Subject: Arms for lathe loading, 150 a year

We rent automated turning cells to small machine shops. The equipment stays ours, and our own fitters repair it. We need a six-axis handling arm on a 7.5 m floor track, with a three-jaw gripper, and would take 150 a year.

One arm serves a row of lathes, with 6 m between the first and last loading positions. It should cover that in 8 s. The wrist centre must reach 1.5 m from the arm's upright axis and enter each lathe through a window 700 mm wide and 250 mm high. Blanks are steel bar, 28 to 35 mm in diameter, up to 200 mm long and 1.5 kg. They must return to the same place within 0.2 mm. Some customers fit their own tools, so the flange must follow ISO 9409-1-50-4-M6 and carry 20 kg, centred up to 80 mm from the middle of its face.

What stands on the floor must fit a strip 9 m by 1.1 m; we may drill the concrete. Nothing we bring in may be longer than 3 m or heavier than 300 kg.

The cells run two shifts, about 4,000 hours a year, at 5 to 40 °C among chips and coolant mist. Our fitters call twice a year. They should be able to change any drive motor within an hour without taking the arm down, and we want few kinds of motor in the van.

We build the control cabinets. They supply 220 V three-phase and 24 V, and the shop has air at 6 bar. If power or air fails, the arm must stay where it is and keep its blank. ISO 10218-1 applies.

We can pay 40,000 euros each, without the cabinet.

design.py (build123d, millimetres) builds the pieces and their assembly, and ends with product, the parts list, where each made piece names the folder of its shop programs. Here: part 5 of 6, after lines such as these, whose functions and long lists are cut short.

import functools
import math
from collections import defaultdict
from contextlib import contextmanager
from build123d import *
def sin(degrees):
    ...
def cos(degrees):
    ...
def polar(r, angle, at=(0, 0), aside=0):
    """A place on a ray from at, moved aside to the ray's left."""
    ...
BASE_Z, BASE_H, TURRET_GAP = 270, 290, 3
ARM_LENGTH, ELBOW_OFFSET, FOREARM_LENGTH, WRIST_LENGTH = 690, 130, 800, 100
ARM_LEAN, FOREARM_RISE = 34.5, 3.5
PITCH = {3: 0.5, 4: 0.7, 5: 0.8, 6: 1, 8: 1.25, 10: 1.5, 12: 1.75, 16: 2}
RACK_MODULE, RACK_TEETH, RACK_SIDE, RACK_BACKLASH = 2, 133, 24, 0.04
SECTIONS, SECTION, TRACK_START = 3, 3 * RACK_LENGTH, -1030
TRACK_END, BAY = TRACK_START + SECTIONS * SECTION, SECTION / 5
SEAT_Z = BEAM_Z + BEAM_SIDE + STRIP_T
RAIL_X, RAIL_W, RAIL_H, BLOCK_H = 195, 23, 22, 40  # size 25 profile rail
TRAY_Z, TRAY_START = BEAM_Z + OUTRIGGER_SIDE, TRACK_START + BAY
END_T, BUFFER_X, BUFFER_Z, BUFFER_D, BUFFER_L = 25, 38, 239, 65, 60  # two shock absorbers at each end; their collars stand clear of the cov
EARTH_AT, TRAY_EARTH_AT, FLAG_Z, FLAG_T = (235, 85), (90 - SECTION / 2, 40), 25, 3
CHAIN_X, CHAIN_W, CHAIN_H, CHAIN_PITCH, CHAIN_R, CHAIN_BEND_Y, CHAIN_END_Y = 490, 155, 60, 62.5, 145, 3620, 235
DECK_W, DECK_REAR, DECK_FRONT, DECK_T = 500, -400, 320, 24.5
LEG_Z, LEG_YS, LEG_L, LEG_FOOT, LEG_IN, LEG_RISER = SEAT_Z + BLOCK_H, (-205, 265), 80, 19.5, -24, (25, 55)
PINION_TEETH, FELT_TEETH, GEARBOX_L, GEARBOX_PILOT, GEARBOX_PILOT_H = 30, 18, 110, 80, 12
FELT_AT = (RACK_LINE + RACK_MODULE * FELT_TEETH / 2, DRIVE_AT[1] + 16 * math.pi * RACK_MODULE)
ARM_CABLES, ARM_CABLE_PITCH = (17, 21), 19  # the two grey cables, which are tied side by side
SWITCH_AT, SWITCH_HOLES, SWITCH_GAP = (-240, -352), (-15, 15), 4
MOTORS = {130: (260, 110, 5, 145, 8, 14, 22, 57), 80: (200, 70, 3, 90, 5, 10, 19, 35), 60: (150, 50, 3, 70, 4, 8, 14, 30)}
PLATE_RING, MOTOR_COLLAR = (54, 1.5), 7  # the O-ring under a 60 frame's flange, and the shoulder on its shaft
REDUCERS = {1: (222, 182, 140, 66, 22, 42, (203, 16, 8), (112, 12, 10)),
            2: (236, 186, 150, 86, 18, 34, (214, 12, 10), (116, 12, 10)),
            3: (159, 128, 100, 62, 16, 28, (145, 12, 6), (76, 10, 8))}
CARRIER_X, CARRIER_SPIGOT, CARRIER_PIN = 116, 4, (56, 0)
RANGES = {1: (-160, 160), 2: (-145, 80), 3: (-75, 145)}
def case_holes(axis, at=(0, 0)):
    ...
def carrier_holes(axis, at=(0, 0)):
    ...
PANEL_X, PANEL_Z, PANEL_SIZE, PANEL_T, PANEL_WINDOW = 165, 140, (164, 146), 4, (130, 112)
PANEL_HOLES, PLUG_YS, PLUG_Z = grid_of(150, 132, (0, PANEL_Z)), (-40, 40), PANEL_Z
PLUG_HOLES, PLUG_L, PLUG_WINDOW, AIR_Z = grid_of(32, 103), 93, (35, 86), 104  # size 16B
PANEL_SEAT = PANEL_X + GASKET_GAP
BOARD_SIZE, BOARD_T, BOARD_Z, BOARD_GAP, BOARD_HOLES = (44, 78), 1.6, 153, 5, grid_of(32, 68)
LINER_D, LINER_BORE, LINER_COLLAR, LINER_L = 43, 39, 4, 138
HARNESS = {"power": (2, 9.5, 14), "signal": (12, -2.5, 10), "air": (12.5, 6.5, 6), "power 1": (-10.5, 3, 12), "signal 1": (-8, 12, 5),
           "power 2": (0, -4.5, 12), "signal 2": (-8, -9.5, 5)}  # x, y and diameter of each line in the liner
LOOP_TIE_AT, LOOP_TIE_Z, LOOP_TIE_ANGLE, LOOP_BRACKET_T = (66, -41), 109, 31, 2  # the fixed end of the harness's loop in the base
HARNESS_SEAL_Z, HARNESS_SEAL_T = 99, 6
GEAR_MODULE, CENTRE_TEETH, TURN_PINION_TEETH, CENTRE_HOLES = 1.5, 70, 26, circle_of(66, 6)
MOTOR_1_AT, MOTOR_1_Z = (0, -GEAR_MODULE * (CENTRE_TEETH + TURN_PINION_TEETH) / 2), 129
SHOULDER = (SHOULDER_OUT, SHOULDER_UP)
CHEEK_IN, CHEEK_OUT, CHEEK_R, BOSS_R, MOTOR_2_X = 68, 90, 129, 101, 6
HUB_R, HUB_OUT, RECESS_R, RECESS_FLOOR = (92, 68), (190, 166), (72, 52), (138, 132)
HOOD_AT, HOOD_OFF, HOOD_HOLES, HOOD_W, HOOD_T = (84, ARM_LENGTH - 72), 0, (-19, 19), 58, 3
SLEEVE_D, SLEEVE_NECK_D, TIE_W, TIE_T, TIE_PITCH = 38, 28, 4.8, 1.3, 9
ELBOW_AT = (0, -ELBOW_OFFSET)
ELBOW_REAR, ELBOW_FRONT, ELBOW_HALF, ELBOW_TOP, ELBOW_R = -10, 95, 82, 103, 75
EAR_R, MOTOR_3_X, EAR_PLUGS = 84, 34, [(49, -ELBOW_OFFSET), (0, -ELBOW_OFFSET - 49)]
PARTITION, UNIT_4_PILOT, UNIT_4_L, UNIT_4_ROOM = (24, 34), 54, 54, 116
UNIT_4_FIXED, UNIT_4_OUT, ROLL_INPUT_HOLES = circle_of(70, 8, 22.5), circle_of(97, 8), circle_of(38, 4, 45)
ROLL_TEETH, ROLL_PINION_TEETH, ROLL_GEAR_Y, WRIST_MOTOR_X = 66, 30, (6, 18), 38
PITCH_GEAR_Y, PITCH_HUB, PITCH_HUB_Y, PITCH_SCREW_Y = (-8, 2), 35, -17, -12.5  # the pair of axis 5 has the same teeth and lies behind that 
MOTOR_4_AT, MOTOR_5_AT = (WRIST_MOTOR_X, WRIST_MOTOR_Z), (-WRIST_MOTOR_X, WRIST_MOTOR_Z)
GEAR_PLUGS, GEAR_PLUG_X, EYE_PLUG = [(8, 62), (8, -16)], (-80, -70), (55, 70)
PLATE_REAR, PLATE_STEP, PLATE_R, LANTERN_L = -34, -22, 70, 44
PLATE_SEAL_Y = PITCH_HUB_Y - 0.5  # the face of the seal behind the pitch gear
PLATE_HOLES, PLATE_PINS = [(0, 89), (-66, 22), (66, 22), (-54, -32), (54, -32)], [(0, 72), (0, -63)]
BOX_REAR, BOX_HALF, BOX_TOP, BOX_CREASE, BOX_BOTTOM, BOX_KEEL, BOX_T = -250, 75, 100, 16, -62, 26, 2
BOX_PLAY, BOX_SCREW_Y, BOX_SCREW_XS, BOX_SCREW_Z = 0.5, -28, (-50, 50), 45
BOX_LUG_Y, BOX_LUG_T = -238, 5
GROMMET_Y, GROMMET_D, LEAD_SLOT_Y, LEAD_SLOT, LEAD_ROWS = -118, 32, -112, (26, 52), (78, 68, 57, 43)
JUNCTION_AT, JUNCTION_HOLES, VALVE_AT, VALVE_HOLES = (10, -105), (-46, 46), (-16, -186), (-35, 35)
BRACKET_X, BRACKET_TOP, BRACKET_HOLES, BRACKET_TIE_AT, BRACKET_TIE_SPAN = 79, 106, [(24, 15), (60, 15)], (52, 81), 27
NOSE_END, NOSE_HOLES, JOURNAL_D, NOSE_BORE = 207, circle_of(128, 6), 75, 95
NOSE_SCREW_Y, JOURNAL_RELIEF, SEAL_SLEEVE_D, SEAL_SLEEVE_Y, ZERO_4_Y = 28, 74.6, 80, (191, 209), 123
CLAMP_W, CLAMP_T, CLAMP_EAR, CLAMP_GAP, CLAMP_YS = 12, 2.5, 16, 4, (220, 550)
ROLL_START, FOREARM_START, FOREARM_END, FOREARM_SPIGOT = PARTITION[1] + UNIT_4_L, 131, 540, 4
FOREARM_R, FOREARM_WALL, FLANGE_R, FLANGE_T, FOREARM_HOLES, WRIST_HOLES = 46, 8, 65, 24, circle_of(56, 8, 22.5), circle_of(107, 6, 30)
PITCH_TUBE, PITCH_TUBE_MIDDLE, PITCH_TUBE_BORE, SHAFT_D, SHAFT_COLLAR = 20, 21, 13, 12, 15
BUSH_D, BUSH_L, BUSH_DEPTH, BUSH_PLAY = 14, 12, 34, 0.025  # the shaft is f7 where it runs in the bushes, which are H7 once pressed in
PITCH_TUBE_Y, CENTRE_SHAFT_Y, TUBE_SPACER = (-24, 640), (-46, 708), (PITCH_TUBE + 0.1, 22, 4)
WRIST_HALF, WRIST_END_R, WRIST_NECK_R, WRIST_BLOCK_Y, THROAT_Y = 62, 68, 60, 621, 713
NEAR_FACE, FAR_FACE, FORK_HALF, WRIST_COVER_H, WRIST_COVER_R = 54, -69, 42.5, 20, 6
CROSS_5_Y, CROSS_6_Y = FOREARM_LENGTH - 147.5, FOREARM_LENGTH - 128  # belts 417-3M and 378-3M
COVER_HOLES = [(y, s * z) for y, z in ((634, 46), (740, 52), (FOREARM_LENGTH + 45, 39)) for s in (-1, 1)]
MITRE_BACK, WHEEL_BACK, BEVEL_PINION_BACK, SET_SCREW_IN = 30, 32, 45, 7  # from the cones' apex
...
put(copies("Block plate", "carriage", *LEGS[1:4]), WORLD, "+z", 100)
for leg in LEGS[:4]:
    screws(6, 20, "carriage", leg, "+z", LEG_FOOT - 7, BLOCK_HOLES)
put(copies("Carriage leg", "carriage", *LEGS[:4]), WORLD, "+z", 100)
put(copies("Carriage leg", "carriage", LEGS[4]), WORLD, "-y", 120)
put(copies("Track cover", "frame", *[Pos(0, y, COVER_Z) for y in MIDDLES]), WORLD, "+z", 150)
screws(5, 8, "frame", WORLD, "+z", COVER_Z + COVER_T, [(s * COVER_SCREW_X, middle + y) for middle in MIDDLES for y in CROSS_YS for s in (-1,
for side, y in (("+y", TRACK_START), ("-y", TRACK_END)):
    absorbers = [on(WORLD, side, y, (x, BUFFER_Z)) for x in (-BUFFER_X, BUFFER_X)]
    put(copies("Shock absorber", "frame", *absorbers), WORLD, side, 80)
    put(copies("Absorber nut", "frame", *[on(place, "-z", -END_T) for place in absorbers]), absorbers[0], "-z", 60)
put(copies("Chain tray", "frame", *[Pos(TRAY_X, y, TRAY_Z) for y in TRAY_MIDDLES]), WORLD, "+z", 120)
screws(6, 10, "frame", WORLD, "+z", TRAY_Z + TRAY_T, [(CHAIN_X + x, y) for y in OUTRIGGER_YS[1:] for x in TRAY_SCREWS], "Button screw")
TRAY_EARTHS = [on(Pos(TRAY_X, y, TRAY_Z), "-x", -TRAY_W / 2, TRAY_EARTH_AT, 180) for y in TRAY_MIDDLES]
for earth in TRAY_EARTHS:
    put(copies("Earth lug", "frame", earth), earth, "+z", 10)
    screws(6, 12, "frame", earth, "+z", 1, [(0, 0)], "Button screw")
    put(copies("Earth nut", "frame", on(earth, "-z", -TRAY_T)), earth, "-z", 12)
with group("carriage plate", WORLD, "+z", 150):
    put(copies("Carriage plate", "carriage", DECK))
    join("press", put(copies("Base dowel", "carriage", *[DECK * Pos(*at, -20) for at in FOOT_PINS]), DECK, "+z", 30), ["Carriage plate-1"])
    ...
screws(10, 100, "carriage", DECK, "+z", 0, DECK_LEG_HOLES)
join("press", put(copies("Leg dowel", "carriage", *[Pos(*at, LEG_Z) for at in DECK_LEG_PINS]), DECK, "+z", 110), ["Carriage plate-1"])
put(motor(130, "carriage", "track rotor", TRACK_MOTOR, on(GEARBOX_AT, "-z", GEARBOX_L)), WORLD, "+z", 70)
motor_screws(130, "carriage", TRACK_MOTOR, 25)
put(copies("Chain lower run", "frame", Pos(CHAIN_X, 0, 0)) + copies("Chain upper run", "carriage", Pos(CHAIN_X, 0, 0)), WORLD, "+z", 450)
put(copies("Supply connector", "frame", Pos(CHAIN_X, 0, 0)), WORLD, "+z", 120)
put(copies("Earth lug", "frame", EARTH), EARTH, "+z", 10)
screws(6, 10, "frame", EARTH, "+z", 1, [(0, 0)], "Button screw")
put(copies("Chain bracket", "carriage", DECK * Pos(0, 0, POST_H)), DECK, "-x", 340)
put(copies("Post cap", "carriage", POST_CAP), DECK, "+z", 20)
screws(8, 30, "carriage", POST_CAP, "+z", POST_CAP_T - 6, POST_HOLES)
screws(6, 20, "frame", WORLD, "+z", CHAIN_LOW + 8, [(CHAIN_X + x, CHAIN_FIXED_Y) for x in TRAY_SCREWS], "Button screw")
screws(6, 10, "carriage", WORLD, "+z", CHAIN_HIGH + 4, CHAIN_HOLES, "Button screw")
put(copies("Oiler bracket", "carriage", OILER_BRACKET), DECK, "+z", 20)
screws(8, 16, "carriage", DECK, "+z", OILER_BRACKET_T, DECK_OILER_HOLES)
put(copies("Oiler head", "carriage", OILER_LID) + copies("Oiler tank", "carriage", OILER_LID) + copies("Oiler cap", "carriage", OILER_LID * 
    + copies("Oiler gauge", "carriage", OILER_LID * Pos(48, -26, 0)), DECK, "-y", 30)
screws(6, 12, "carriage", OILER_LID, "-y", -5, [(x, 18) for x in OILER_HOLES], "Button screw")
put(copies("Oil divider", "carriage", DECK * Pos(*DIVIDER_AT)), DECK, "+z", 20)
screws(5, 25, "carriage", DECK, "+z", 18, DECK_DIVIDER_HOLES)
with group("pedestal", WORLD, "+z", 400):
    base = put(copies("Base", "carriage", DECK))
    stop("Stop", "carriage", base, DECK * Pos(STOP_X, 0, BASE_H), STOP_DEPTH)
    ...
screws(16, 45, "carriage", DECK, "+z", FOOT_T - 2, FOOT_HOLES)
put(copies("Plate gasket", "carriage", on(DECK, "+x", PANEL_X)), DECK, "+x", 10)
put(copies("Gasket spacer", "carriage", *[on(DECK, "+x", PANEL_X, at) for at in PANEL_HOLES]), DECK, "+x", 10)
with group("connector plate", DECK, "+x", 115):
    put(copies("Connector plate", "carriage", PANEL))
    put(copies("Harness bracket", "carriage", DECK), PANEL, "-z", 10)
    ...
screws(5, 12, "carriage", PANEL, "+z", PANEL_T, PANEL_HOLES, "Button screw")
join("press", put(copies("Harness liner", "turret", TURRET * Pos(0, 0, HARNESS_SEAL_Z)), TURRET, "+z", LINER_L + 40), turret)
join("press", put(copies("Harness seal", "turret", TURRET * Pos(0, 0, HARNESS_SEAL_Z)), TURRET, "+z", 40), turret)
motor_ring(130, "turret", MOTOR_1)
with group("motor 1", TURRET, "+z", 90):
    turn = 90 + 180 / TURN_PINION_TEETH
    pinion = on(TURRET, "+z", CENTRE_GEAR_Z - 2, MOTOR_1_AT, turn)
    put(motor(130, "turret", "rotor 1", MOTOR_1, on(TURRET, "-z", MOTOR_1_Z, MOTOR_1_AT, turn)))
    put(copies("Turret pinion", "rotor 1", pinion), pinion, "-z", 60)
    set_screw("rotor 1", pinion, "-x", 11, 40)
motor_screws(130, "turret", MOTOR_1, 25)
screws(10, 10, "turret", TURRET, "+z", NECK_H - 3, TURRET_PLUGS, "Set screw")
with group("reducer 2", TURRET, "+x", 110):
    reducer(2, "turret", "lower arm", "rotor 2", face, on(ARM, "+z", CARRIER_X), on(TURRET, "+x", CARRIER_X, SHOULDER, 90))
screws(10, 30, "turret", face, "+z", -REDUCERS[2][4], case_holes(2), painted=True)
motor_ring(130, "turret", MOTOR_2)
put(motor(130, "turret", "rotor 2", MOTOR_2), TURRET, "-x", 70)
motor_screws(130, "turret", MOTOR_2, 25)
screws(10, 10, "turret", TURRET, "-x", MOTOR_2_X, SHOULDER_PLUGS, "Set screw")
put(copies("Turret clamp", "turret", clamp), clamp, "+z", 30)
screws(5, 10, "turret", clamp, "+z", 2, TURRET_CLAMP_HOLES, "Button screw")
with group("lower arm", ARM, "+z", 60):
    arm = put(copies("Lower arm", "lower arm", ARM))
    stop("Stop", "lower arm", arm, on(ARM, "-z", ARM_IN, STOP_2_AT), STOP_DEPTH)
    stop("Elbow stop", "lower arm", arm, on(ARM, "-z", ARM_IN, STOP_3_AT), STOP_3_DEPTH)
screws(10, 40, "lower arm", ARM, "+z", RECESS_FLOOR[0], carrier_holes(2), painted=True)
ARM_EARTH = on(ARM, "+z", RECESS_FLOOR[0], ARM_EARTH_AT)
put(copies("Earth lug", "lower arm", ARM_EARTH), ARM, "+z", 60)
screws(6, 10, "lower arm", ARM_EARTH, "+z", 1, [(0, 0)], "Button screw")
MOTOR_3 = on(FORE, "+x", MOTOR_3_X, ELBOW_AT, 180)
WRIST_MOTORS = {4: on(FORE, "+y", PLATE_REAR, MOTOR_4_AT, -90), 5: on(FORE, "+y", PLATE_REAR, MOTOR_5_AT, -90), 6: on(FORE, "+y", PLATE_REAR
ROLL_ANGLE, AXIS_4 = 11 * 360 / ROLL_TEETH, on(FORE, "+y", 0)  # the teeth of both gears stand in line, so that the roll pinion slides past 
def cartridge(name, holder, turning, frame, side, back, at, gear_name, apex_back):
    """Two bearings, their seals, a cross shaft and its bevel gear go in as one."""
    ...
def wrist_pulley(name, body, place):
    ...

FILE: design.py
with group("upper arm", FORE, "-x", 60):
    elbow = put(copies("Elbow housing", "elbow", FORE))
    face = on(FORE, "+x", CARRIER_X, ELBOW_AT)
    with group("reducer 3", FORE, "+x", 70):
        reducer(3, "elbow", "lower arm", "rotor 3", face, on(ARM, "+z", CARRIER_X, (ARM_LENGTH, 0)), on(FORE, "+x", CARRIER_X, ELBOW_AT, 180))
    screws(6, 25, "elbow", face, "+z", -REDUCERS[3][4], case_holes(3), painted=True)
    with group("forearm", FORE, "+y", 180):
        forearm = put(copies("Forearm", "forearm", FORE))
        cup = put(copies("Bearing cup", "forearm", AXIS_4), FORE, "+y", 20)
        join("press", cup + put(copies("Seal sleeve", "forearm", AXIS_4), FORE, "-y", 90), forearm)
        with group("pitch tube", FORE, "+y", 660):
            tube, wheel = put(copies("Pitch tube", "pitch tube", AXIS_4)), on(FORE, "-y", CROSS_5_Y)
            for side, y in (("-y", PITCH_TUBE_Y[0] + BUSH_DEPTH), ("+y", PITCH_TUBE_Y[1] - BUSH_DEPTH)):
                join("press", tube, put(copies("Shaft bush", "pitch tube", on(FORE, side, y)), FORE, side, 40))
            front = put(bearing("6804", "forearm", "pitch tube", on(FORE, "-y", TUBE_BEARING_Y)), FORE, "+y", 35)
        STEPS[-1].append({"put": copies("Circlip", "forearm", on(FORE, "+y", TUBE_BEARING_Y)), "in_place": "opened"})  # squeezed with pliers, it opens into its groove
        put(copies("Tube spacer", "pitch tube", on(FORE, "+y", TUBE_BEARING_Y)), FORE, "+y", 30)
        put(copies("Wheel shim", "pitch tube", on(FORE, "+y", WHEEL_SEAT_Y)), FORE, "+y", 30)
        keyed("Tube key", "pitch tube", AXIS_4, PITCH_TUBE_KEYS[1])
        put(copies("Bevel wheel", "pitch tube", wheel), FORE, "+y", 30)
        key_screw("pitch tube", wheel, PITCH_TUBE, WHEEL_BACK - SET_SCREW_IN)
        with group("centre shaft", FORE, "+y", 700):
            shaft, gear = put(copies("Centre shaft", "centre shaft", AXIS_4)), on(FORE, "+y", CROSS_6_Y)
            keyed("Shaft key", "centre shaft", AXIS_4, CENTRE_SHAFT_KEYS[1])
            put(copies("Mitre gear", "centre shaft", gear), FORE, "+y", 30)
            key_screw("centre shaft", gear, SHAFT_D, MITRE_BACK - SET_SCREW_IN)
            put(copies("Gear shim", "centre shaft", gear * Pos(0, 0, MITRE_BACK - SHIM_T)), FORE, "+y", 15)
        with group("wrist housing", FORE, "+y", 180):
            housing = put(copies("Wrist housing", "forearm", FORE))
            tip = put(bearing("6901", "forearm", "centre shaft", on(FORE, "+y", CROSS_6_Y + MITRE_BACK)), FORE, "-y", 180)
        join("press", housing, tip[:1])
        join("press", shaft, tip[1:])
        screws(6, 35, "forearm", FORE, "-y", FOREARM_END - FLANGE_T, WRIST_HOLES, painted=True)
        screws(8, 8, "forearm", FORE, "-z", -WRIST_HALF, WRIST_PLUGS, "Set screw")
        with group("nose", FORE, "-y", 260):
            nose = put(copies("Nose", "elbow", AXIS_4))
            journal = put(bearing("6815", "elbow", "forearm", on(FORE, "-y", NOSE_END - 16)), FORE, "-y", 110)
            join("press", nose, journal[:1] + put(copies("Nose seal", "elbow", on(FORE, "-y", NOSE_END)), FORE, "+y", 15))
        join("press", forearm, journal[1:])
        put(copies("Roll flange", "forearm", AXIS_4), FORE, "-y", 190)
        screws(6, 30, "forearm", FORE, "-y", FOREARM_START - 16, FOREARM_HOLES)
        rear = put(bearing("6804", "forearm", "pitch tube", on(FORE, "+y", FOREARM_START - 16)), FORE, "-y", 160)
        join("press", cup, front[:1])
        join("press", tube, [front[1], rear[1]])
        unit = on(FORE, "+y", PARTITION[1])
        put(copies("Unit 4 ring", "elbow", unit) + copies("Unit 4 output", "forearm", unit)
            + copies("Unit 4 wave generator", "roll gear", on(FORE, "+y", PARTITION[1], angle=ROLL_ANGLE)), FORE, "-y", 140)
        screws(4, 35, "forearm", unit, "-z", 28, UNIT_4_OUT)
    screws(5, 20, "elbow", FORE, "-y", PARTITION[0], UNIT_4_FIXED)
    screws(6, 80, "elbow", FORE, "-y", NOSE_SCREW_Y, NOSE_HOLES)
    screws(8, 6, "elbow", FORE, "-x", 4 - ELBOW_R, [(ZERO_4_Y, 0)], "Set screw")
    gear = on(FORE, "-y", ROLL_GEAR_Y[1], angle=ROLL_ANGLE)
    put(copies("Roll gear", "roll gear", gear), gear, "+z", 70)
    screws(3, 14, "roll gear", gear, "+z", 8, ROLL_INPUT_HOLES)
    steady = put(bearing("6704", "roll gear", "pitch tube", on(FORE, "+y", ROLL_GEAR_Y[0])), FORE, "-y", 60)  # takes the gear's tooth load
    join("press", tube, steady[1:])
    put(copies("Tube spacer", "pitch tube", on(FORE, "+y", PITCH_GEAR_Y[1])), FORE, "-y", 60)
    keyed("Tube key", "pitch tube", AXIS_4, PITCH_TUBE_KEYS[0])
    put(copies("Pitch gear", "pitch tube", on(FORE, "-y", PITCH_GEAR_Y[1])), FORE, "-y", 55)
    key_screw("pitch tube", AXIS_4, PITCH_TUBE, PITCH_SCREW_Y)
    join("press", elbow, put(copies("Plate dowel", "elbow", on(FORE, "-y", ELBOW_REAR + 9, PLATE_PINS[0])), FORE, "-y", 20))
    join("press", elbow, put(copies("Plate diamond pin", "elbow", on(FORE, "-y", ELBOW_REAR, PLATE_PINS[1], 90)), FORE, "-y", 20))
    with group("motor plate", FORE, "-y", 80):
        plate = put(copies("Motor plate", "elbow", FORE))
        join("press", plate, put(copies("Plate seal", "elbow", on(FORE, "+y", PLATE_SEAL_Y - SEALS["Plate seal"][2])), FORE, "+y", 20))
    screws(5, 25, "elbow", FORE, "-y", PLATE_STEP, PLATE_HOLES)
    coupling = on(FORE, "+y", COUPLING_Y)
    keyed("Shaft key", "centre shaft", AXIS_4, CENTRE_SHAFT_KEYS[0])
    put(copies("Coupling", "centre shaft", coupling), FORE, "-y", 25)
    key_screw("centre shaft", coupling, SHAFT_D, COUPLING_SCREWS[1])
    for axis, name, at, face in ((4, "Roll pinion", MOTOR_4_AT, ROLL_GEAR_Y[1] + 1), (5, "Pitch pinion", MOTOR_5_AT, PITCH_GEAR_Y[1] + 1)):
        put(copies("Plate ring", "elbow", on(FORE, "+y", PLATE_REAR + 0.375 * PLATE_RING[1], at)), FORE, "-y", 10)
        with group(f"motor {axis}", FORE, "-y", 70):
            ray = math.degrees(math.atan2(*at[::-1]))
            turn = ray + (180 + ray * ROLL_TEETH % 360) / ROLL_PINION_TEETH
            pinion = on(FORE, "-y", face, at, turn)
            put(motor(60, "elbow", f"rotor {axis}", WRIST_MOTORS[axis], on(FORE, "+y", PLATE_REAR, at, turn)))
            put(copies(name, f"rotor {axis}", pinion), FORE, "+y", 35)
            set_screw(f"rotor {axis}", pinion, "-x", 7, face - PINION_SCREW_Y)
        motor_screws(60, "elbow", WRIST_MOTORS[axis], 16)
    for x, at in zip(GEAR_PLUG_X, GEAR_PLUGS):
        screws(8, 8, "elbow", FORE, "-x", x, [at], "Set screw")
    screws(12, 12, "elbow", FORE, "+x", BRACKET_X, [EYE_PLUG], "Set screw")
    put(copies("Motor lantern", "elbow", on(FORE, "+y", PLATE_REAR)), FORE, "-y", 40)
    put(motor(60, "elbow", "centre shaft", WRIST_MOTORS[6]), FORE, "-y", 40)
    motor_screws(60, "elbow", WRIST_MOTORS[6], 60)
    key_screw("centre shaft", coupling, MOTORS[60][6], COUPLING_SCREWS[0])
    motor_ring(80, "elbow", MOTOR_3)
    put(motor(80, "elbow", "rotor 3", MOTOR_3), FORE, "-x", 45)
    motor_screws(80, "elbow", MOTOR_3, 20)
    screws(8, 8, "elbow", FORE, "-x", MOTOR_3_X, EAR_PLUGS, "Set screw")
    with group("rear box", FORE, "-y", 220):
        hood = put(copies("Box hood", "elbow", FORE))
        join("press", hood, put(copies("Clinch nut", "elbow", *[on(FORE, "-z", BOX_TOP - BOX_T, at) for at in BOX_NUTS]), FORE, "-z", 10))
        end = put(copies("Box end", "elbow", FORE), FORE, "-y", 20)
        join("weld", end, hood + put(copies("Box lug", "elbow", FORE), FORE, "+y", 20))  # TIG, ground flush
        JUNCTION, VALVE = FORE * Pos(*JUNCTION_AT, BOX_TOP), FORE * Pos(*VALVE_AT, BOX_TOP)
        put(copies("Junction box", "elbow", JUNCTION) + copies("Valve", "elbow", VALVE), FORE, "+z", 20)
        screws(4, 8, "elbow", JUNCTION, "+z", 4, [(0, y) for y in JUNCTION_HOLES], "Button screw")
        screws(4, 8, "elbow", VALVE, "+z", 4, [(x, 0) for x in VALVE_HOLES], "Button screw")
    screws(4, 10, "elbow", FORE, "+z", BOX_TOP, [(x, BOX_SCREW_Y) for x in BOX_SCREW_XS], "Button screw")
    for side, s in (("+x", 1), ("-x", -1)):
        screws(4, 10, "elbow", FORE, side, s * BOX_HALF, [(BOX_SCREW_Y, BOX_SCREW_Z)], "Button screw")
    trough = copies("Box trough", "elbow", FORE)  # goes on once the motors are plugged in
    STEPS[-1].append({"put": trough, "path": [[length * v for v in heading(FORE, *way(side))] for side, length in (("-z", 6), ("-y", 90), ("-z", 90))]})
    join("snap", put(copies("Grommet", "elbow", FORE * Pos(0, GROMMET_Y, BOX_BOTTOM)), FORE, "-z", 12), trough)
    screws(4, 10, "elbow", FORE, "-z", BOX_BOTTOM, [(0, BOX_SCREW_Y), (0, BOX_LUG_Y)], "Button screw")
    put(copies("Elbow bracket", "elbow", FORE), FORE, "+x", 70)
    screws(5, 10, "elbow", FORE, "+x", BRACKET_X + 2, BRACKET_HOLES, "Button screw")
screws(8, 30, "lower arm", ARM, "+z", RECESS_FLOOR[1], carrier_holes(3, (ARM_LENGTH, 0)), painted=True)
for x, face, holes, turn in zip(HOOD_AT, HUB_OUT, ARM_HOOD_HOLES, (180, 0)):
    put(copies("Sleeve hood", "lower arm", on(ARM, "+z", face, (x, HOOD_OFF), turn)), ARM, "+z", 30)
    screws(5, 10, "lower arm", ARM, "+z", face + HOOD_T, holes, "Button screw")
SLEEVE_ENDS = [ARM * Pos(28, HOOD_OFF, 195) * Rot(0, -72, 0), ARM * Pos(ARM_LENGTH - 24, HOOD_OFF, 171) * Rot(0, 53, 0)]
TURRET_GRIP = Plane((101, -11, 684), x_dir=(-0.53, 0, -0.82), z_dir=(0.82, -0.22, -0.53)).location
LOOP_GRIP = DECK * Pos(*LOOP_TIE_AT, LOOP_TIE_Z) * Rot(0, 0, 90 + LOOP_TIE_ANGLE) * Rot(90, 0, 0)
ELBOW_GRIP = on(FORE, "-y", BRACKET_TIE_AT[1], (BRACKET_TIE_AT[0], BRACKET_TOP + 2 + SLEEVE_D / 2))
ties = [copies("Cable tie", "lower arm", *[end * Pos(0, 0, first + TIE_PITCH * k) for k in range(3)]) for end, first in zip(SLEEVE_ENDS, (8, 23))]
ties.append(copies("Neck tie", "turret", TURRET_GRIP * Pos(0, 0, -TIE_W / 2)))  # these seven also pass round their hood or through their clamp
ties += [copies("Bracket tie", "elbow", ELBOW_GRIP), copies("Bracket tie", "carriage", LOOP_GRIP)]
STEPS[-1] += [{"put": names, "in_place": "tied"} for names in ties]
join("linked", ["Bracket tie-1"], ["Elbow bracket-1"])
join("linked", ["Bracket tie-2"], ["Harness bracket-1"])

AXIS_5 = (FOREARM_LENGTH, 0)
with group("wrist body", FORE, "+y", 130):
    wrist = put(copies("Wrist body", "wrist", WRIST))
    pins = put(copies("Body dowel", "wrist", *[on(WRIST, "-x", 2 - BODY_HALF, at, 90) for at in UNIT_5_PINS]), WRIST, "-x", 20)  # their short heads pass inside the fork's cheek
    join("press", wrist, pins)
unit, output = on(FORE, "+x", FAR_FACE, AXIS_5), on(WRIST, "+x", FAR_FACE)

with group("unit 5", FORE, "-x", 50):
    put(copies("Unit 5 ring", "forearm", unit) + copies("Unit 5 output", "wrist", output) + copies("Unit 5 wave generator", "pitch pulley", unit))
    with group("pitch input", unit, "+z", 60):
        pitch_input = put(copies("Pitch input shaft", "pitch pulley", unit))
        inner = put(bearing("6800", "wrist", "pitch pulley", on(WRIST, "+x", 2 - BODY_HALF)), WRIST, "+x", 12)
        join("press", pitch_input, inner[1:])
        keyed("Shaft key", "pitch pulley", unit, PITCH_INPUT_KEYS[1])
    keyed("Shaft key", "pitch pulley", unit, PITCH_INPUT_KEYS[0])
    wrist_pulley("Wrist pulley", "pitch pulley", on(FORE, "-x", FAR_FACE, AXIS_5))
    end = on(FORE, "-x", FAR_FACE - COVER_ROOM_H, AXIS_5)
    put(copies("Gear shim", "pitch pulley", end * Pos(0, 0, -SHIM_T)), end, "+z", 12)
    outer = put(bearing("6901", "forearm", "pitch pulley", end), end, "+z", 12)
    join("press", pitch_input, outer[1:])
screws(4, 20, "forearm", unit, "-z", 0, UNIT_5_FIXED)
screws(5, 20, "wrist", WRIST, "+x", 12 - BODY_HALF, UNIT_5_OUT)
unit, gear = on(WRIST, "-z", -BODY_DROP), on(WRIST, "-z", 0)
with group("unit 6", WRIST, "-z", 90):  # the unit's pilot shuts the 6301 in against the body's shoulder
    shaft = put(copies("Flange input shaft", "flange gear", WRIST))
    main = put(bearing("6301", "wrist", "flange gear", on(WRIST, "-z", INPUT_6_SEAT)), WRIST, "-z", 40)
    keyed("Shaft key", "flange gear", WRIST, FLANGE_INPUT_KEYS[0])
    *_, generator = put(copies("Unit 6 ring", "wrist", unit) + copies("Unit 6 output", "flange", unit) + copies("Unit 6 wave generator", "flange gear", unit), WRIST, "-z", 30)
    put(copies("Gear shim", "flange gear", gear * Pos(0, 0, MITRE_BACK - SHIM_T)), WRIST, "+z", 60)
    keyed("Shaft key", "flange gear", WRIST, FLANGE_INPUT_KEYS[1])
    put(copies("Mitre gear", "flange gear", gear), WRIST, "+z", 60)
    key_screw("flange gear", gear, SHAFT_D, MITRE_BACK - SET_SCREW_IN)
    tip = put(bearing("6901", "wrist", "flange gear", on(WRIST, "-z", INPUT_6_TIP)), WRIST, "+z", 12)
join("press", wrist, main[:1])
join("press", shaft, [generator, main[1], tip[1]])
screws(4, 20, "wrist", unit, "+z", 10, UNIT_6_FIXED)
screws(6, 6, "wrist", WRIST, "+y", BODY_R, [BODY_PLUG], "Set screw")
trunnion, inner_end = cartridge("trunnion", "wrist", "wrist shaft", WRIST, "+x", MITRE_BACK, (0, 0), "Mitre gear", MITRE_BACK)
support = put(bearing("6811", "forearm", "wrist", on(FORE, "-x", NEAR_FACE, AXIS_5)), FORE, "+x", 30)
join("press", housing, support[:1])
join("press", trunnion, support[1:])
_, near_end = cartridge("cross shaft 6", "forearm", "cross shaft 6", FORE, "+x", MITRE_BACK, (CROSS_6_Y, 0), "Mitre gear", MITRE_BACK)
_, far_end = cartridge("cross shaft 5", "forearm", "cross shaft 5", FORE, "-x", -BEVEL_PINION_BACK, (CROSS_5_Y, 0), "Bevel pinion", BEVEL_PINION_BACK)
for name, body, place in (("Wrist pulley", "wrist shaft", inner_end), ("Plain pulley", "cross shaft 6", near_end), ("Plain pulley", "cross shaft 5", far_end)):
    wrist_pulley(name, body, place)
ROLLERS = {}
for name, side, face, y in (("Flange belt", "+x", NEAR_FACE, CROSS_6_Y), ("Pitch belt", "-x", FAR_FACE, CROSS_5_Y)):
    cover = on(FORE, side, face)
    slide = cover * Pos(TENSIONER_Y, 0, 0)
    roller = ROLLERS[f"{name.lower()} roller"] = slide * Pos(*ROLLER_AT)
    put(copies("Tensioner slide", "forearm", slide) + copies("Tensioner roller", f"{name.lower()} roller", roller), cover, "+z", 20)
    screws(4, 8, "forearm", slide, "+z", TENSIONER_T, [(0, z) for z in TENSIONER_HOLES], "Button screw")
    belt(name, "forearm", cover * Pos(y, 0, BELT_Z))
    if side == "+x":
        put(copies("Wrist cover", "forearm", cover), cover, "+z", 25)
    else:
        with group("pitch cover", cover, "+z", 25):
            lid = put(copies("Pitch cover", "forearm", cover))
            pins = copies("Cover dowel", "forearm", cover * Pos(*COVER_PINS[0], -4)) + copies("Cover diamond pin", "forearm", on(cover, "-z", 0, COVER_PINS[1], 90))
            join("press", lid, put(pins, cover, "-z", 12))
    screws(4, 20, "forearm", cover, "+z", WRIST_COVER_H - 6, COVER_HOLES, painted=True)
for (name, (r,)), y, link in zip(BAND_CLAMPS.items(), CLAMP_YS, (forearm, housing)):
    halves = [FORE * Pos(0, y, 0) * Rot(0, turn, 0) for turn in (0, 180)]
    for half in halves:
        join("clamp", put(copies(name, "forearm", half), half, "+z", 120), link)
    for half in halves:
        screws(5, 12, "forearm", half, "+z", CLAMP_GAP / 2 + 4, [(r + CLAMP_EAR - 6, 0)])

# ---- tool flange and gripper
with group("tool flange", TOOL, "+z", 20):
    flange = put(copies("Tool flange", "flange", TOOL * Pos(0, 0, -TOOL_FLANGE_T)))
    join("press", put(copies("Tool dowel", "flange", TOOL * Pos(*TOOL_PIN)), TOOL, "+z", 12), flange)
    join("press", put(copies("Flange dowel", "flange", *[on(TOOL, "-z", 2 - TOOL_FLANGE_T, at, 90) for at in UNIT_6_PINS]), TOOL, "-z", 12), flange)
screws(4, 14, "flange", TOOL, "+z", -TOOL_RECESS_H - 4.5, UNIT_6_OUT, deep=11)
with group("adapter", TOOL, "+z", 15):
    adapter = put(copies("Adapter", "flange", TOOL))
    join("press", put(copies("Gripper dowel", "flange", TOOL * Pos(*GRIPPER_PIN, ADAPTER_L)), TOOL, "+z", 12), adapter)
screws(6, 20, "flange", TOOL, "+z", 12, TOOL_HOLES, deep=ADAPTER_L - 12)
JAWS = [HAND * Rot(0, 0, 120 * k) * Pos(0, 0, GRIPPER_L) for k in range(3)]
SWITCHES, CHECK_VALVE = [HAND * Rot(0, 0, 120) * Pos(0, y, z) for y, z in zip(SWITCH_GROOVES, (14, 22))], on(HAND, "+y", GRIPPER_D / 2, (0, AIR_PORT_Z))
put(copies("Gripper body", "flange", HAND) + [copies("Gripper jaw", f"jaw {k + 1}", jaw)[0] for k, jaw in enumerate(JAWS)] + copies("Jaw switch", "flange", *SWITCHES), TOOL, "+z", 20)
put(copies("Check valve", "flange", CHECK_VALVE), CHECK_VALVE, "+z", 12)
put(copies("Spacer", "flange", *[HAND * Pos(*at, GRIPPER_L) for at in GRIPPER_HOLES]), TOOL, "+z", 20)
put(copies("Work stop", "flange", HAND * Pos(0, 0, GRIPPER_L + STAR_GAP)), TOOL, "+z", 20)
screws(4, 90, "flange", HAND, "+z", GRIPPER_L + STAR_GAP + STAR_T, GRIPPER_HOLES)
for k, jaw in enumerate(JAWS):
    with group(f"finger {k + 1}", jaw, "+z", 30):
        finger = put(copies("Finger", f"jaw {k + 1}", jaw * Pos(0, 0, JAW_DROP)))
        pins = copies("Finger dowel", f"jaw {k + 1}", jaw * Pos(*FINGER_PINS[0], JAW_DROP - 4)) + copies("Finger diamond pin", f"jaw {k + 1}", on(jaw, "-z", JAW_DROP, FINGER_PINS[1]))
        join("press", finger, put(pins, jaw, "-z", 12))
    screws(5, 16, f"jaw {k + 1}", jaw, "+z", JAW_DROP + FINGER_FOOT, FINGER_HOLES)


# ================================================================== joints and drives
def hinge(name, on_body, moves, frame, at, axis, span=None):
    return {"name": name, "type": "hinge", "on": on_body, "moves": moves, "at": point(frame, *at), "axis": heading(frame, *axis), **({"range": span} if span else {})}


def follows(joint, drive, *between, **more):
    return {"follows": joint, "drive": drive, "between": list(between), **more}


X, Y, Z, ORIGIN = (1, 0, 0), (0, 1, 0), (0, 0, 1), (0, 0, 0)
TRAVEL = [TRACK_START + BUFFER_L - DECK_REAR, TRACK_END - BUFFER_L - DECK_FRONT]
ELBOW_BEND, WRIST_BEND = FOREARM_RISE - ARM_LEAN, -90 - FOREARM_RISE
# Each range is the axis's own. Where the arm would meet the track, the floor or motor 1, the controller's zones end it sooner
JOINTS = [
    {"name": "track", "type": "slide", "on": "frame", "moves": "carriage", "at": [RAIL_X, 0, SEAT_Z + RAIL_H / 2], "axis": Y, "range": TRAVEL},
    hinge("axis 1", "carriage", "turret", TURRET, ORIGIN, Z, [90 + end for end in RANGES[1]]),
    hinge("axis 2", "turret", "lower arm", ARM, (0, 0, CARRIER_X), Z, [end - ARM_LEAN for end in RANGES[2]]),
    hinge("axis 3", "lower arm", "elbow", ARM, (ARM_LENGTH, 0, CARRIER_X), Z, [end - ELBOW_BEND for end in RANGES[3]]),
    hinge("axis 4", "elbow", "forearm", FORE, (0, ROLL_START, 0), Y, [-190, 190]),
    hinge("axis 5", "forearm", "wrist", WRIST, ORIGIN, X, [-125 - WRIST_BEND, 125 - WRIST_BEND]),
    hinge("axis 6", "wrist", "flange", WRIST, (0, 0, -BODY_DROP - 20), Z, [-360, 360]),
    *[{"name": f"jaw {k + 1}", "type": "slide", "on": "flange", "moves": f"jaw {k + 1}", "at": point(jaw, 27, 0, -5), "axis": heading(jaw, -1, 0, 0), "range": [0, JAW_STROKE]}
      for k, jaw in enumerate(JAWS)],
    hinge("track pinion", "carriage", "track pinion", GEARBOX_AT, ORIGIN, Z),
    hinge("track rotor", "carriage", "track rotor", GEARBOX_AT, (0, 0, GEARBOX_L), Z),
    hinge("felt pinion", "carriage", "felt pinion", WORLD, (*FELT_AT, LEG_Z - 27), Z),
    hinge("centre gear", "turret", "centre gear", TURRET, (0, 0, 30), Z),
    hinge("rotor 1", "turret", "rotor 1", TURRET, (*MOTOR_1_AT, MOTOR_1_Z), Z),
    hinge("rotor 2", "turret", "rotor 2", TURRET, (MOTOR_2_X, *SHOULDER), X),
    hinge("rotor 3", "elbow", "rotor 3", FORE, (MOTOR_3_X, *ELBOW_AT), X),
    hinge("roll gear", "elbow", "roll gear", FORE, (0, PARTITION[1], 0), Y),
    hinge("rotor 4", "elbow", "rotor 4", WRIST_MOTORS[4], ORIGIN, Z),
    hinge("pitch pulley", "forearm", "pitch pulley", FORE, (FAR_FACE, *AXIS_5), X),
    hinge("cross shaft 5", "forearm", "cross shaft 5", FORE, (FAR_FACE, CROSS_5_Y, 0), X),
    hinge("pitch tube", "forearm", "pitch tube", FORE, (0, TUBE_BEARING_Y, 0), Y),
    hinge("rotor 5", "elbow", "rotor 5", WRIST_MOTORS[5], ORIGIN, Z),
    hinge("flange gear", "wrist", "flange gear", WRIST, (0, 0, -BODY_DROP), Z),
    hinge("wrist shaft", "wrist", "wrist shaft", WRIST, (NEAR_FACE, 0, 0), X),
    hinge("cross shaft 6", "forearm", "cross shaft 6", FORE, (NEAR_FACE, CROSS_6_Y, 0), X),
    hinge("centre shaft", "forearm", "centre shaft", FORE, (0, CROSS_6_Y + MITRE_BACK, 0), Y),
    *[hinge(name, "forearm", name, roller, (0, 0, 8), Z) for name, roller in ROLLERS.items()],
]
COUPLES = [
    follows("track pinion", "track", "Track pinion-1", "Rack-1", ratio=math.degrees(2 / RACK_MODULE / PINION_TEETH)),
    follows("felt pinion", "track", "Felt pinion-1", "Rack-1", ratio=math.degrees(2 / RACK_MODULE / FELT_TEETH)),
    follows("track rotor", "track pinion", "Gearbox input-1", "Gearbox output-1", ratio=10, unit=True),
    follows("centre gear", "axis 1", "Reducer 1 input-1", "Reducer 1 carrier-1", ratio=-REDUCER_RATIOS[1], unit=True),
    follows("rotor 1", "centre gear", "Turret pinion-1", "Centre gear-1", ratio=-CENTRE_TEETH / TURN_PINION_TEETH),
    follows("rotor 2", "axis 2", "Reducer 2 input-1", "Reducer 2 carrier-1", ratio=REDUCER_RATIOS[2], unit=True),
    follows("rotor 3", "axis 3", "Reducer 3 input-1", "Reducer 3 carrier-1", ratio=-REDUCER_RATIOS[3], unit=True),
    follows("roll gear", "axis 4", "Unit 4 wave generator-1", "Unit 4 output-1", ratio=-50, unit=True),
    follows("rotor 4", "roll gear", "Roll pinion-1", "Roll gear-1", ratio=-ROLL_TEETH / ROLL_PINION_TEETH),
    follows("pitch pulley", "axis 5", "Unit 5 wave generator-1", "Unit 5 output-1", ratio=-100, unit=True),
    follows("cross shaft 5", "pitch pulley", "Plain pulley-2", "Wrist pulley-1", belt="Pitch belt-1"),
    follows("pitch tube", "cross shaft 5", "Bevel wheel-1", "Bevel pinion-1", ratio=-BEVEL_TEETH / WHEEL_TEETH),
    follows("rotor 5", "pitch tube", "Pitch pinion-1", "Pitch gear-1", ratio=-ROLL_TEETH / ROLL_PINION_TEETH),
    follows("flange gear", "axis 6", "Unit 6 wave generator-1", "Unit 6 output-1", ratio=-50, unit=True),
    follows("wrist shaft", "flange gear", "Mitre gear-3", "Mitre gear-2", ratio=1),
    follows("cross shaft 6", "wrist shaft", "Plain pulley-1", "Wrist pulley-2", belt="Flange belt-1"),
    follows("centre shaft", "cross shaft 6", "Mitre gear-1", "Mitre gear-4", ratio=-1),
]
DRIVES = [{"joint": joint, "by": [f"Motor {frame} stator-{k}", f"Motor {frame} rotor-{k}"], "rated": rated, "peak": peak, "speed": speed, "brake": True, **more}
          for joint, frame, k, rated, peak, speed, more in (
              ("track", 130, 1, 2800, 7000, 1000, {}), ("axis 1", 130, 2, 820, 2200, 200, {}), ("axis 2", 130, 3, 1180, 3000, 174, {}), ("axis 3", 80, 1, 410, 1030, 200, {}),
              ("axis 4", 60, 1, 51, 127, 320, {}), ("axis 5", 60, 2, 47, 110, 280, {"with": "axis 4"}), ("axis 6", 60, 3, 21, 44, 480, {"with": "axis 4"}))]
DRIVES += [{"joint": f"jaw {k}", "by": ["Gripper body-1", f"Gripper jaw-{k}"], "rated": 400, "peak": 470, "speed": 60} for k in (1, 2, 3)]  # one piston moves all three

# ================================================================== cables
# Supply: the cabinet (left out) gives each motor 3 x 220 V from its own amplifier and breaker, and 24 V 8 A for brakes, valve, oiler and switches.
#   Its stop circuit opens two contactors ahead of the amplifiers and drops the brakes. All lines start at the connector box on the drag chain's fixed end.
#   Each motor cable has an earth core, which earths the link that carries the motor; track, trays and lower arm have earth wires of their own.
#   Track motor: 13 A (39 A peak) by 40 A poles and a black cable of 4 x 2.5 mm2 with a 2 x 0.75 mm2 pair for its brake (24 V, 0.9 A);
#   its encoder, 5 V, and thermal protector by a second one. Limit switch and oiler: 24 V leads.
#   Arm: grey power and signal cables to the two plugs on the base; the battery board there gives the encoders 3.6 V, 0.1 mA, by a lead to the signal socket.
#   Power plug: six 40 A poles for motors 1 and 2; of its twenty 16 A poles, twelve for motors 3 to 6, six for the brakes and two for their returns.
#   Signal plug: 61 of 72 poles, for six encoders with their screens, six thermal protectors, the valve and the hand's three switches.
#   Motors 1 and 2: 13 A (39 A peak) and brake each by an orange cable like the track motor's, encoder and protector by a green one, up through axis 1.
#   Motor 3 (5 A, 15 A peak), motors 4 to 6 (2.6 A, 8 A peak) and their brakes: a power trunk of 1 mm2 cores. Their encoders and protectors, the valve (24 V, 0.1 A),
#   its pressure switch and the jaw switches: a signal trunk. Both run through axis 1, both sleeves and the lower arm to the junction box, then two leads a motor:
#   4 x 0.75 mm2 and a brake pair in 7 mm (4 x 1 mm2 in 8 mm for motor 3), and a screened encoder lead of 5 mm.
#   Axis 1: the seven lines are torsion cable. From the turret's grip they hang through the liner and in a sleeved loop to the bracket on the connector plate, 0.92 m in all;
#   they are laid untwisted at the middle of the range, so 160 degrees either way are 174 a metre.
#   Air, 6 bar, runs beside the trunks. If it fails, the check valve and the closing spring keep the grip, and the pressure switch stops the robot.
EARTH_WIRE = "green-yellow plastic"
POWER, SIGNAL, AIR, SHEATH, LEAD, FABRIC = "#e8732c plastic", "#7da35a plastic", "#2a4fd0 plastic", "#c9cacc plastic", "black plastic", "#c4c6ca paint"


def through(body, frame, *stations):
    """Stations (point, direction) on one body."""
    return [[body, point(frame, *at), heading(frame, *toward)] for at, toward in stations]


def laid(body, frame, *corners):
    """A run from corner to corner, each rounded as widely as its two legs allow."""
    corners = [Vector(*corner) for corner in corners]
    legs = [b - a for a, b in zip(corners, corners[1:])]
    shares = [leg.length * (0.96 if k in (0, len(legs) - 1) else 0.48) for k, leg in enumerate(legs)]
    stations = [(corners[0], legs[0])]
    for k, corner in enumerate(corners[1:-1]):
        reach = min(shares[k], shares[k + 1], 90)
        stations += [(corner - legs[k].normalized() * reach, legs[k]), (corner + legs[k + 1].normalized() * reach, legs[k + 1])]
    return through(body, frame, *stations, (corners[-1], legs[-1]))


def cable(d, finish, *runs):
    return {"d": d, "finish": finish, "through": [station for run in runs for station in run]}


def bundled(stations, place, side, twist=0):
    """One line of a bundle: its place is measured along side and square to it, and turns by twist from station to station."""
    before, line = Vector(*stations[0][2]), []
    side = (Vector(*side) - before * before.dot(Vector(*side))).normalized()
    for k, (body, at, toward) in enumerate(stations):
        ahead, (a, b, _) = Vector(*toward), Vector(*place).rotate(Axis.Z, k * twist)
        side, before = side - (before + ahead) * (side.dot(ahead) / (1 + before.dot(ahead))), ahead
        line.append([body, [round(v, 3) for v in Vector(*at) + side * a + ahead.cross(side) * b], toward])
    return line


def tied(name, stations, side):
    for body, at, toward in stations:
        ahead = Vector(*toward)
        place = Plane(at, x_dir=Vector(*side) - ahead * ahead.dot(Vector(*side)), z_dir=ahead).location
        STEPS[-1].append({"put": copies(name, body, place * Pos(0, 0, -TIE_W / 2)), "in_place": "tied"})


# The loop in the base, from the liner's mouth to its tie, and each line's way on to its socket or union
LOOP = (through("turret", TURRET, ((0, 0, HARNESS_SEAL_Z - LINER_L), (0, 0, -1)))
        + through("carriage", DECK, ((-4, 9, 191), (-0.12, 0.21, -0.97)), ((-25, -23, 89), (0, -0.81, -0.58)), ((62, -45, 30), (0.74, 0.67, -0.06)),
                  ((44, 57, 30), (-0.93, 0.38, 0)), ((-60, 36, 84), (-0.45, -0.68, 0.58)), ((-35, -58, 122), (0.88, -0.47, -0.03))) + through("carriage", LOOP_GRIP, (ORIGIN, Z)))
LOOP_TWIST, CONTACT_X = -18, PANEL_SEAT + PANEL_T - 14
LOOP_ENDS = {"power": [((CONTACT_X, -47, 108), X)], "power 1": [((CONTACT_X, -31, 130), X)], "power 2": [((CONTACT_X, -31, 117), X)], "air": [((CONTACT_X - 2, 0, AIR_Z), X)],
             "signal": [((111, 3, 103), (0.56, 0.78, 0.29)), ((CONTACT_X, 31, 114), X)], "signal 1": [((113, -15, 145), (0.32, 0.93, 0.2)), ((CONTACT_X, 42, 139), X)],
             "signal 2": [((102, 11, 115), (0.6, 0.8, 0.07)), ((CONTACT_X, 45, 118), X)]}


def riser(line):
    """From its contacts in the base, round the loop, and up through the liner and the turret's grip."""
    x, y, _ = HARNESS[line]
    down = bundled(LOOP, (x, -y), X, LOOP_TWIST) + through("carriage", DECK, *LOOP_ENDS[line])
    return [[body, at, [-v for v in toward]] for body, at, toward in down[::-1]] + through("turret", TURRET, ((x, y, HARNESS_SEAL_Z + HARNESS_SEAL_T), Z))


# Sleeve 1 is gathered to a neck at the turret's clamp, which keeps it under the lower arm's way, and hangs outside the circle of the base's ribs and stop
NECK = through("turret", WORLD, ((88, -5.5, 694), (0.67, -0.36, -0.65))) + through("turret", TURRET_GRIP, (ORIGIN, Z)) + through("turret", WORLD, ((137, -17, 660), (0.75, -0.23, -0.62)))
SLEEVE_1 = (NECK[-1:] + through("turret", WORLD, ((183, -35, 614), (0.64, -0.16, -0.76)), ((223, -22, 558), (0.48, 0.5, -0.72)), ((249, 21, 521), (0.2, 0.92, -0.35)))
            + through("lower arm", SLEEVE_ENDS[0], ((0, 0, 34), (0, 0, -1)), (ORIGIN, (0, 0, -1))))
IN_ARM = through("lower arm", ARM, ((98, 0, 157), (1, 0.09, -0.14)), ((340, -25, 146), X), ((570, -19, 147), (0.86, 0.48, 0.17)), ((640, -3, 148), (0.92, 0.11, 0.36)))  # past the stop pin's boss
SLEEVE_2 = (through("lower arm", SLEEVE_ENDS[1], ((0, 0, 18), Z), ((0, 0, 45), Z)) + through("lower arm", WORLD, ((240, -186, 1377), (-0.09, 0.91, 0.39)))
            + through("elbow", WORLD, ((203, -76, 1442), (-0.53, 0.34, 0.78)), ((124, -74, 1517), (-0.74, -0.4, 0.54)))
            + through("elbow", ELBOW_GRIP, (ORIGIN, (-0.2, 0, 1))) + through("elbow", FORE, ((46, 6, 126), (-0.1, -1, 0))))
TRUNK_PLACES = {"power": (5.5, 0), "signal": (-6.5, -2), "air": (-5, 6.2), "earth": (-12.5, 3.6)}
TRUNKS = {line: bundled(NECK[:-1] + SLEEVE_1 + IN_ARM + SLEEVE_2, place, (0, cos(80), sin(80)), -7.5) for line, place in TRUNK_PLACES.items()}


def turret_lead(line, finish, *stations):
    return cable(HARNESS[line][2], finish, riser(line), through("turret", TURRET, *stations))


def trunk(line, finish, crest, *end):
    """Through axis 1, over its crest and out of the turret's slot, through both sleeves and the lower arm."""
    return cable(HARNESS[line][2], finish, riser(line), through("turret", TURRET, crest), TRUNKS[line], through("elbow", FORE, *end))


def wrist_lead(d, finish, x, row, rear, low, *corners):
    """From the junction box down into its row in the gap between motors 4 and 5, rearward, across to low, and forward again."""
    y, z = LEAD_SLOT_Y + 10 * (row - 1.5), LEAD_ROWS[row]
    return cable(d, finish, laid("elbow", FORE, (x, y, BOX_TOP), (x, y, z), (x, rear, z), (low[0], rear, low[1]), (low[0], corners[0], low[1]), *corners[1:]))


def hand_loop(aside):
    """Along the far side of the forearm, and in a bow under the wrist."""
    return through("elbow", FORE, ((-72 - aside, 200, -46), (0.2, 1, -0.4))) + through("forearm", FORE, ((-20 - aside, 532, -128), (0.05, 1, -0.05)), ((-20 - aside, 669, -128), Y))

def chain_run(x):
    """From the supply connector through the drag chain."""
    low, x = CHAIN_LOW + CHAIN_H / 2, CHAIN_X + x
    marks = [(edge @ t, edge % t) for edge in chain_line().order_edges()[1:-1] for t in ((0, 0.5) if edge.length > 2 * CHAIN_R else (0,))]
    return (through("frame", WORLD, ((x, CHAIN_FIXED_Y - 14, low), Y), ((x, CHAIN_TAIL_Y, low), Y))
            + through("carriage", WORLD, *[((x, at.X, at.Y), (0, toward.X, toward.Y)) for at, toward in marks]))


def chain_tail(d, finish, x, *corners):
    """Through the drag chain, and on from its moving end."""
    return cable(d, finish, chain_run(x), laid("carriage", WORLD, (CHAIN_X + x, CHAIN_END_Y + 110, CHAIN_Z), *corners))


def arm_cable(d, aside, y, reach):
    """One of the two grey cables: beside the other out of the chain, then in a loop of its own to its plug."""
    pair = bundled(PAIR, (aside, 0), X)
    _, end, toward = pair[-1]
    turn = Vector(*end) + Vector(*toward) * reach
    return cable(d, SHEATH, chain_run(PAIR_X + aside), pair, laid("carriage", WORLD, end, turn, (470, y - 75, 290), (430, y, PLUG_MOUTH[1]), (PLUG_MOUTH[0], y, PLUG_MOUTH[1]))[2:])


CHAIN_Z, PLUG_MOUTH, PAIR_X = CHAIN_HIGH + CHAIN_H / 2, (PANEL_SEAT + PANEL_T + 141, BASE_Z + PLUG_Z + 14), 13
PAIR = laid("carriage", WORLD, (CHAIN_X + PAIR_X, CHAIN_END_Y + 110, CHAIN_Z), (CHAIN_X + PAIR_X, 185, CHAIN_Z), (CHAIN_X + 108, 80, 350), (CHAIN_X + 105, 15, 320))
tied("Pair tie", [PAIR[2], PAIR[-1]], X)
CABLES = [
    cable(5, EARTH_WIRE, laid("frame", WORLD, (SUPPLY_EARTH_XS[0], SUPPLY_BACK, SUPPLY_EARTH_Z), (SUPPLY_EARTH_XS[0], TRAY_START - 110, SUPPLY_EARTH_Z), (400, TRAY_START - 160, 20), (340, TRACK_START - 60, 20),
                              (340, TRACK_START - END_T - 3, EARTH_AT[1]), (EARTH_AT[0] + 20, TRACK_START - END_T - 3, EARTH_AT[1]))),  # the track's earth wire
    cable(4, EARTH_WIRE, laid("frame", WORLD, (SUPPLY_EARTH_XS[1], SUPPLY_BACK, SUPPLY_EARTH_Z), (SUPPLY_EARTH_XS[1], TRAY_START - 70, SUPPLY_EARTH_Z),
                              point(TRAY_EARTHS[0], 160, 0, -10), point(TRAY_EARTHS[0], 114, 0, 3.2), point(TRAY_EARTHS[0], 20, 0, 3.2))),
    *[cable(4, EARTH_WIRE, laid("frame", WORLD, *[point(earth, x, y, 3.2) for earth, x, y in ((a, 20, 0), (a, 50, 0), (a, 50, -36), (b, 160, -36), (b, 80, 0), (b, 20, 0))]))
      for a, b in zip(TRAY_EARTHS, TRAY_EARTHS[1:])],  # from tray to tray
    cable(SLEEVE_NECK_D, FABRIC, NECK), cable(SLEEVE_D, FABRIC, SLEEVE_1), cable(SLEEVE_D, FABRIC, SLEEVE_2),  # the sleeves, of aluminised fabric
    cable(SLEEVE_D, LEAD, LOOP[1:], through("carriage", LOOP_GRIP, ((0, 0, TIE_W), Z))),  # the loop's braided sleeve
    trunk("power", POWER, ((42, 9, 154), (0.97, -0.18, 0.17)), ((29, -65, 120), (0, -1, 0))),
    trunk("signal", SIGNAL, ((46, 8, 137), (1, 0.13, -0.09)), ((16, -65, 111), (0, -1, 0))),
    trunk("air", AIR, ((40, 13, 143), (0.95, -0.18, 0.26)), ((-25, -68, 113), (-0.43, -0.9, 0)), ((-32, -162, 112), (0, -1, 0))),
    cable(4, EARTH_WIRE, through("lower arm", ARM_EARTH, ((20, 0, 3.2), X)), through("lower arm", ARM, ((25, -16, 158), X)), TRUNKS["earth"][-len(IN_ARM + SLEEVE_2):],
          through("elbow", FORE, ((-6, -65, 126), (0, -1, 0)))),  # the lower arm's earth wire
    cable(2, LEAD, laid("carriage", BOARD, (16, -12, BOARD_T), (16, -12, 26), (30, -12, 26), (30, -12, 6))),
    turret_lead("power 1", POWER, ((-11, 21, 157), (0.23, 0.29, 0.93)), ((30, 14, 208), (0.87, -0.09, 0.49)), ((81, -45, 222), (0, -1, 0)), ((80, -108, 222), (0, -1, 0)),
                ((35, -153, 222), (-1, 0, 0)), ((13, -153, 222), (-1, 0, 0))),
    turret_lead("signal 1", SIGNAL, ((-19, 25, 150), (0, 0.08, 1)), ((30, 13, 251), (0.54, 0, 0.84)), ((74, -29, 345), (0, -0.7, 0.7)), ((60, -105, 368), (0, -1, 0)),
                ((36, -129, 368), (-1, 0, 0)), ((13, -129, 368), (-1, 0, 0))),
    turret_lead("power 2", POWER, ((-12, 7, 157), (-0.49, 0, 0.87)), ((-79, 51, 216), (-0.29, 0.81, 0.51)), ((MOTOR_2_X - 94, 157, 238), Y)),
    turret_lead("signal 2", SIGNAL, ((-28, 2, 135), (-0.82, 0.28, 0.5)), ((-149, 51, 201), (-0.91, 0.33, 0.23)), ((MOTOR_2_X - 239, 157, 214), Y)),
    *[wrist_lead(7, POWER, s * 3.2, row, rear, (s * WRIST_MOTOR_X, 24), -95) for s, row, rear in ((1, 1, -220), (-1, 0, -214))],
    *[wrist_lead(5, SIGNAL, s * 4.3, row, rear, (s * WRIST_MOTOR_X, 35), -176) for s, row, rear in ((1, 0, -208), (-1, 1, -204))],
    wrist_lead(7, POWER, 3.2, 2, -234, (41, 0), -139),
    wrist_lead(5, SIGNAL, 4.3, 3, -243, (26, -2), -220),
    wrist_lead(8, POWER, -2.8, 3, -237, (3, -39), GROMMET_Y, (3, GROMMET_Y, -92), (-38, GROMMET_Y, -130), (-38, -59, -130)),
    wrist_lead(5, SIGNAL, -4.3, 2, -241, (-8, -38), GROMMET_Y, (-8, GROMMET_Y, -82), (-150, -105, -130), (-150, -41, -130)),
    cable(4, LEAD, laid("elbow", FORE, (-4, -130, BOX_TOP + 30), (-4, -130, 178), (-30, -150, 190), (-30, -220, 190), (-30, -220, BOX_TOP + 52))),
    *[cable(4, AIR, laid("elbow", FORE, (x, -168, BOX_TOP + 64), (x, -168, 200 + k), (-70, -110, 200 + k), (-96 - k, -60, 110), (-96 - k, 60, 20)), hand_loop(k),
            through("flange", HAND * Rot(0, 0, port), ((reach, 0, AIR_PORT_Z), (-1, 0, 0))))
      for k, x, port, reach in zip((0, 6), (-30, -2), AIR_PORTS, (GRIPPER_D / 2 + CHECK_VALVE_L, AIR_PORT_R))],
    cable(4, AIR, laid("flange", HAND, (*polar(AIR_PORT_R - 4, AIR_PORTS[1]), AIR_PORT_Z + 4), (*polar(AIR_PORT_R - 4, AIR_PORTS[1]), 34), (0, AIR_PORT_R - 4, 34), (0, AIR_PORT_R - 4, AIR_PORT_Z + 6))),  # the pilot line
    cable(3, LEAD, laid("elbow", FORE, (-20, -85, 120), (-70, -80, 135), (-108, -40, 100), (-108, 60, 20)), hand_loop(12),
          through("flange", SWITCHES[0], ((GRIPPER_D / 2 + 10, 0, -50), Z), ((GRIPPER_D / 2 + 5, 0, -15), (-0.4, 0, 1)), ((GRIPPER_D / 2 - 3, 0, 0), (-0.2, 0, 1)))),  # the jaw switches' lead, coiled like the tubes
    cable(3, LEAD, laid("flange", SWITCHES[1], (GRIPPER_D / 2 - 3, 0, 0), (GRIPPER_D / 2 - 3, 0, -8), (GRIPPER_D / 2 + 8, 0, -20), (GRIPPER_D / 2 + 8, -10, -36), (GRIPPER_D / 2 + 10, -16, -58))),
    cable(3, LEAD, laid("elbow", FORE, (6, -130, BOX_TOP + 30), (6, -130, 150), (40, -150, 150), (40, -246, 111), (VALVE_AT[0], -246, 111), (VALVE_AT[0], VALVE_AT[1] - 44, 111))),  # the pressure switch's
    arm_cable(ARM_CABLES[0], 0, PLUG_YS[1], 62), arm_cable(ARM_CABLES[1], ARM_CABLE_PITCH, PLUG_YS[0], 105),
    chain_tail(12, LEAD, -23, (CHAIN_X - 23, 150, CHAIN_Z), (430, -20, 340), (400, -190, 300), (233, -215, 394), (233, -307, 394)),
    chain_tail(7, LEAD, -48, (CHAIN_X - 48, 124, CHAIN_Z), (411, 27, 464), (328, -166, 580), (254, -266, 569), (257, -291, 539), (257, -307, 539)),  # arches outside the circle of sleeve 1
    chain_tail(8, AIR, -8, (CHAIN_X - 8, 130, CHAIN_Z), (455, 60, 335), (380, 0, 320), (280, 0, BASE_Z + AIR_Z), (PANEL_SEAT + PANEL_T + 14, 0, BASE_Z + AIR_Z)),
    chain_tail(5, LEAD, -36, (CHAIN_X - 36, 140, CHAIN_Z), (380, 20, 300), (220, -60, 278), (200, -205, 278), (-150, -205, 278), (-190, -300, 330), (-190, -372, 470), (-133, -372, 470)),
    chain_tail(5, LEAD, -55, (CHAIN_X - 55, 140, CHAIN_Z), (370, 30, 295), (210, -50, 275), (190, -195, 275), (-190, -195, 275), (-205, -262, 275), (-270, -262, 278), (-270, -285, 215), (-245, -300, 215), (-245, SWITCH_AT[1] + 22, 215)),
    cable(4, "clear", laid("carriage", WORLD, (51, -350, 423), (110, -350, 423), (110, -300, 330), (140, -255, 279), (119, -255, 279))[:-1]
          + through("carriage", WORLD, ((119, -255, 279), (-1, 0, 0)))),
    cable(4, "clear", laid("carriage", WORLD, (99, -255, 300), (99, -255, 325), (230, -235, 290), (FELT_AT[0], FELT_AT[1], 260), (FELT_AT[0], FELT_AT[1], LEG_Z + 12))),
    *[cable(4, "clear", laid("carriage", WORLD, (x, -255, 300), (x, -255, 322), (s * 205, -190, 280), (s * 215, y - 40 * t, 276), (s * 268, y, 276), (s * 268, y, 180), (s * RAIL_X, y, 180),
                             (s * RAIL_X, y - 20 * t, 161), (s * RAIL_X, leg + 42 * t, 161)))
      for x, s, leg, t, ahead in ((87, 1, LEG_YS[0], 1, 87), (75, 1, LEG_YS[1], -1, 120), (63, -1, LEG_YS[0], 1, 87), (51, -1, LEG_YS[1], -1, 87)) for y in [leg + t * ahead]],
]


def tapped_holes(part):
    """The threads of a bought unit, from its features."""
    return [{"male": False, "d": cut["d"], "pitch": PITCH[cut["d"]], "from": list(spot(cut["side"], cut["level"], at)),
             "to": list(spot(cut["side"], cut["level"], at) - way(cut["side"]) * cut["depth"])} for cut in part.cuts if cut["kind"] == "tap" for at in cut["spots"]]
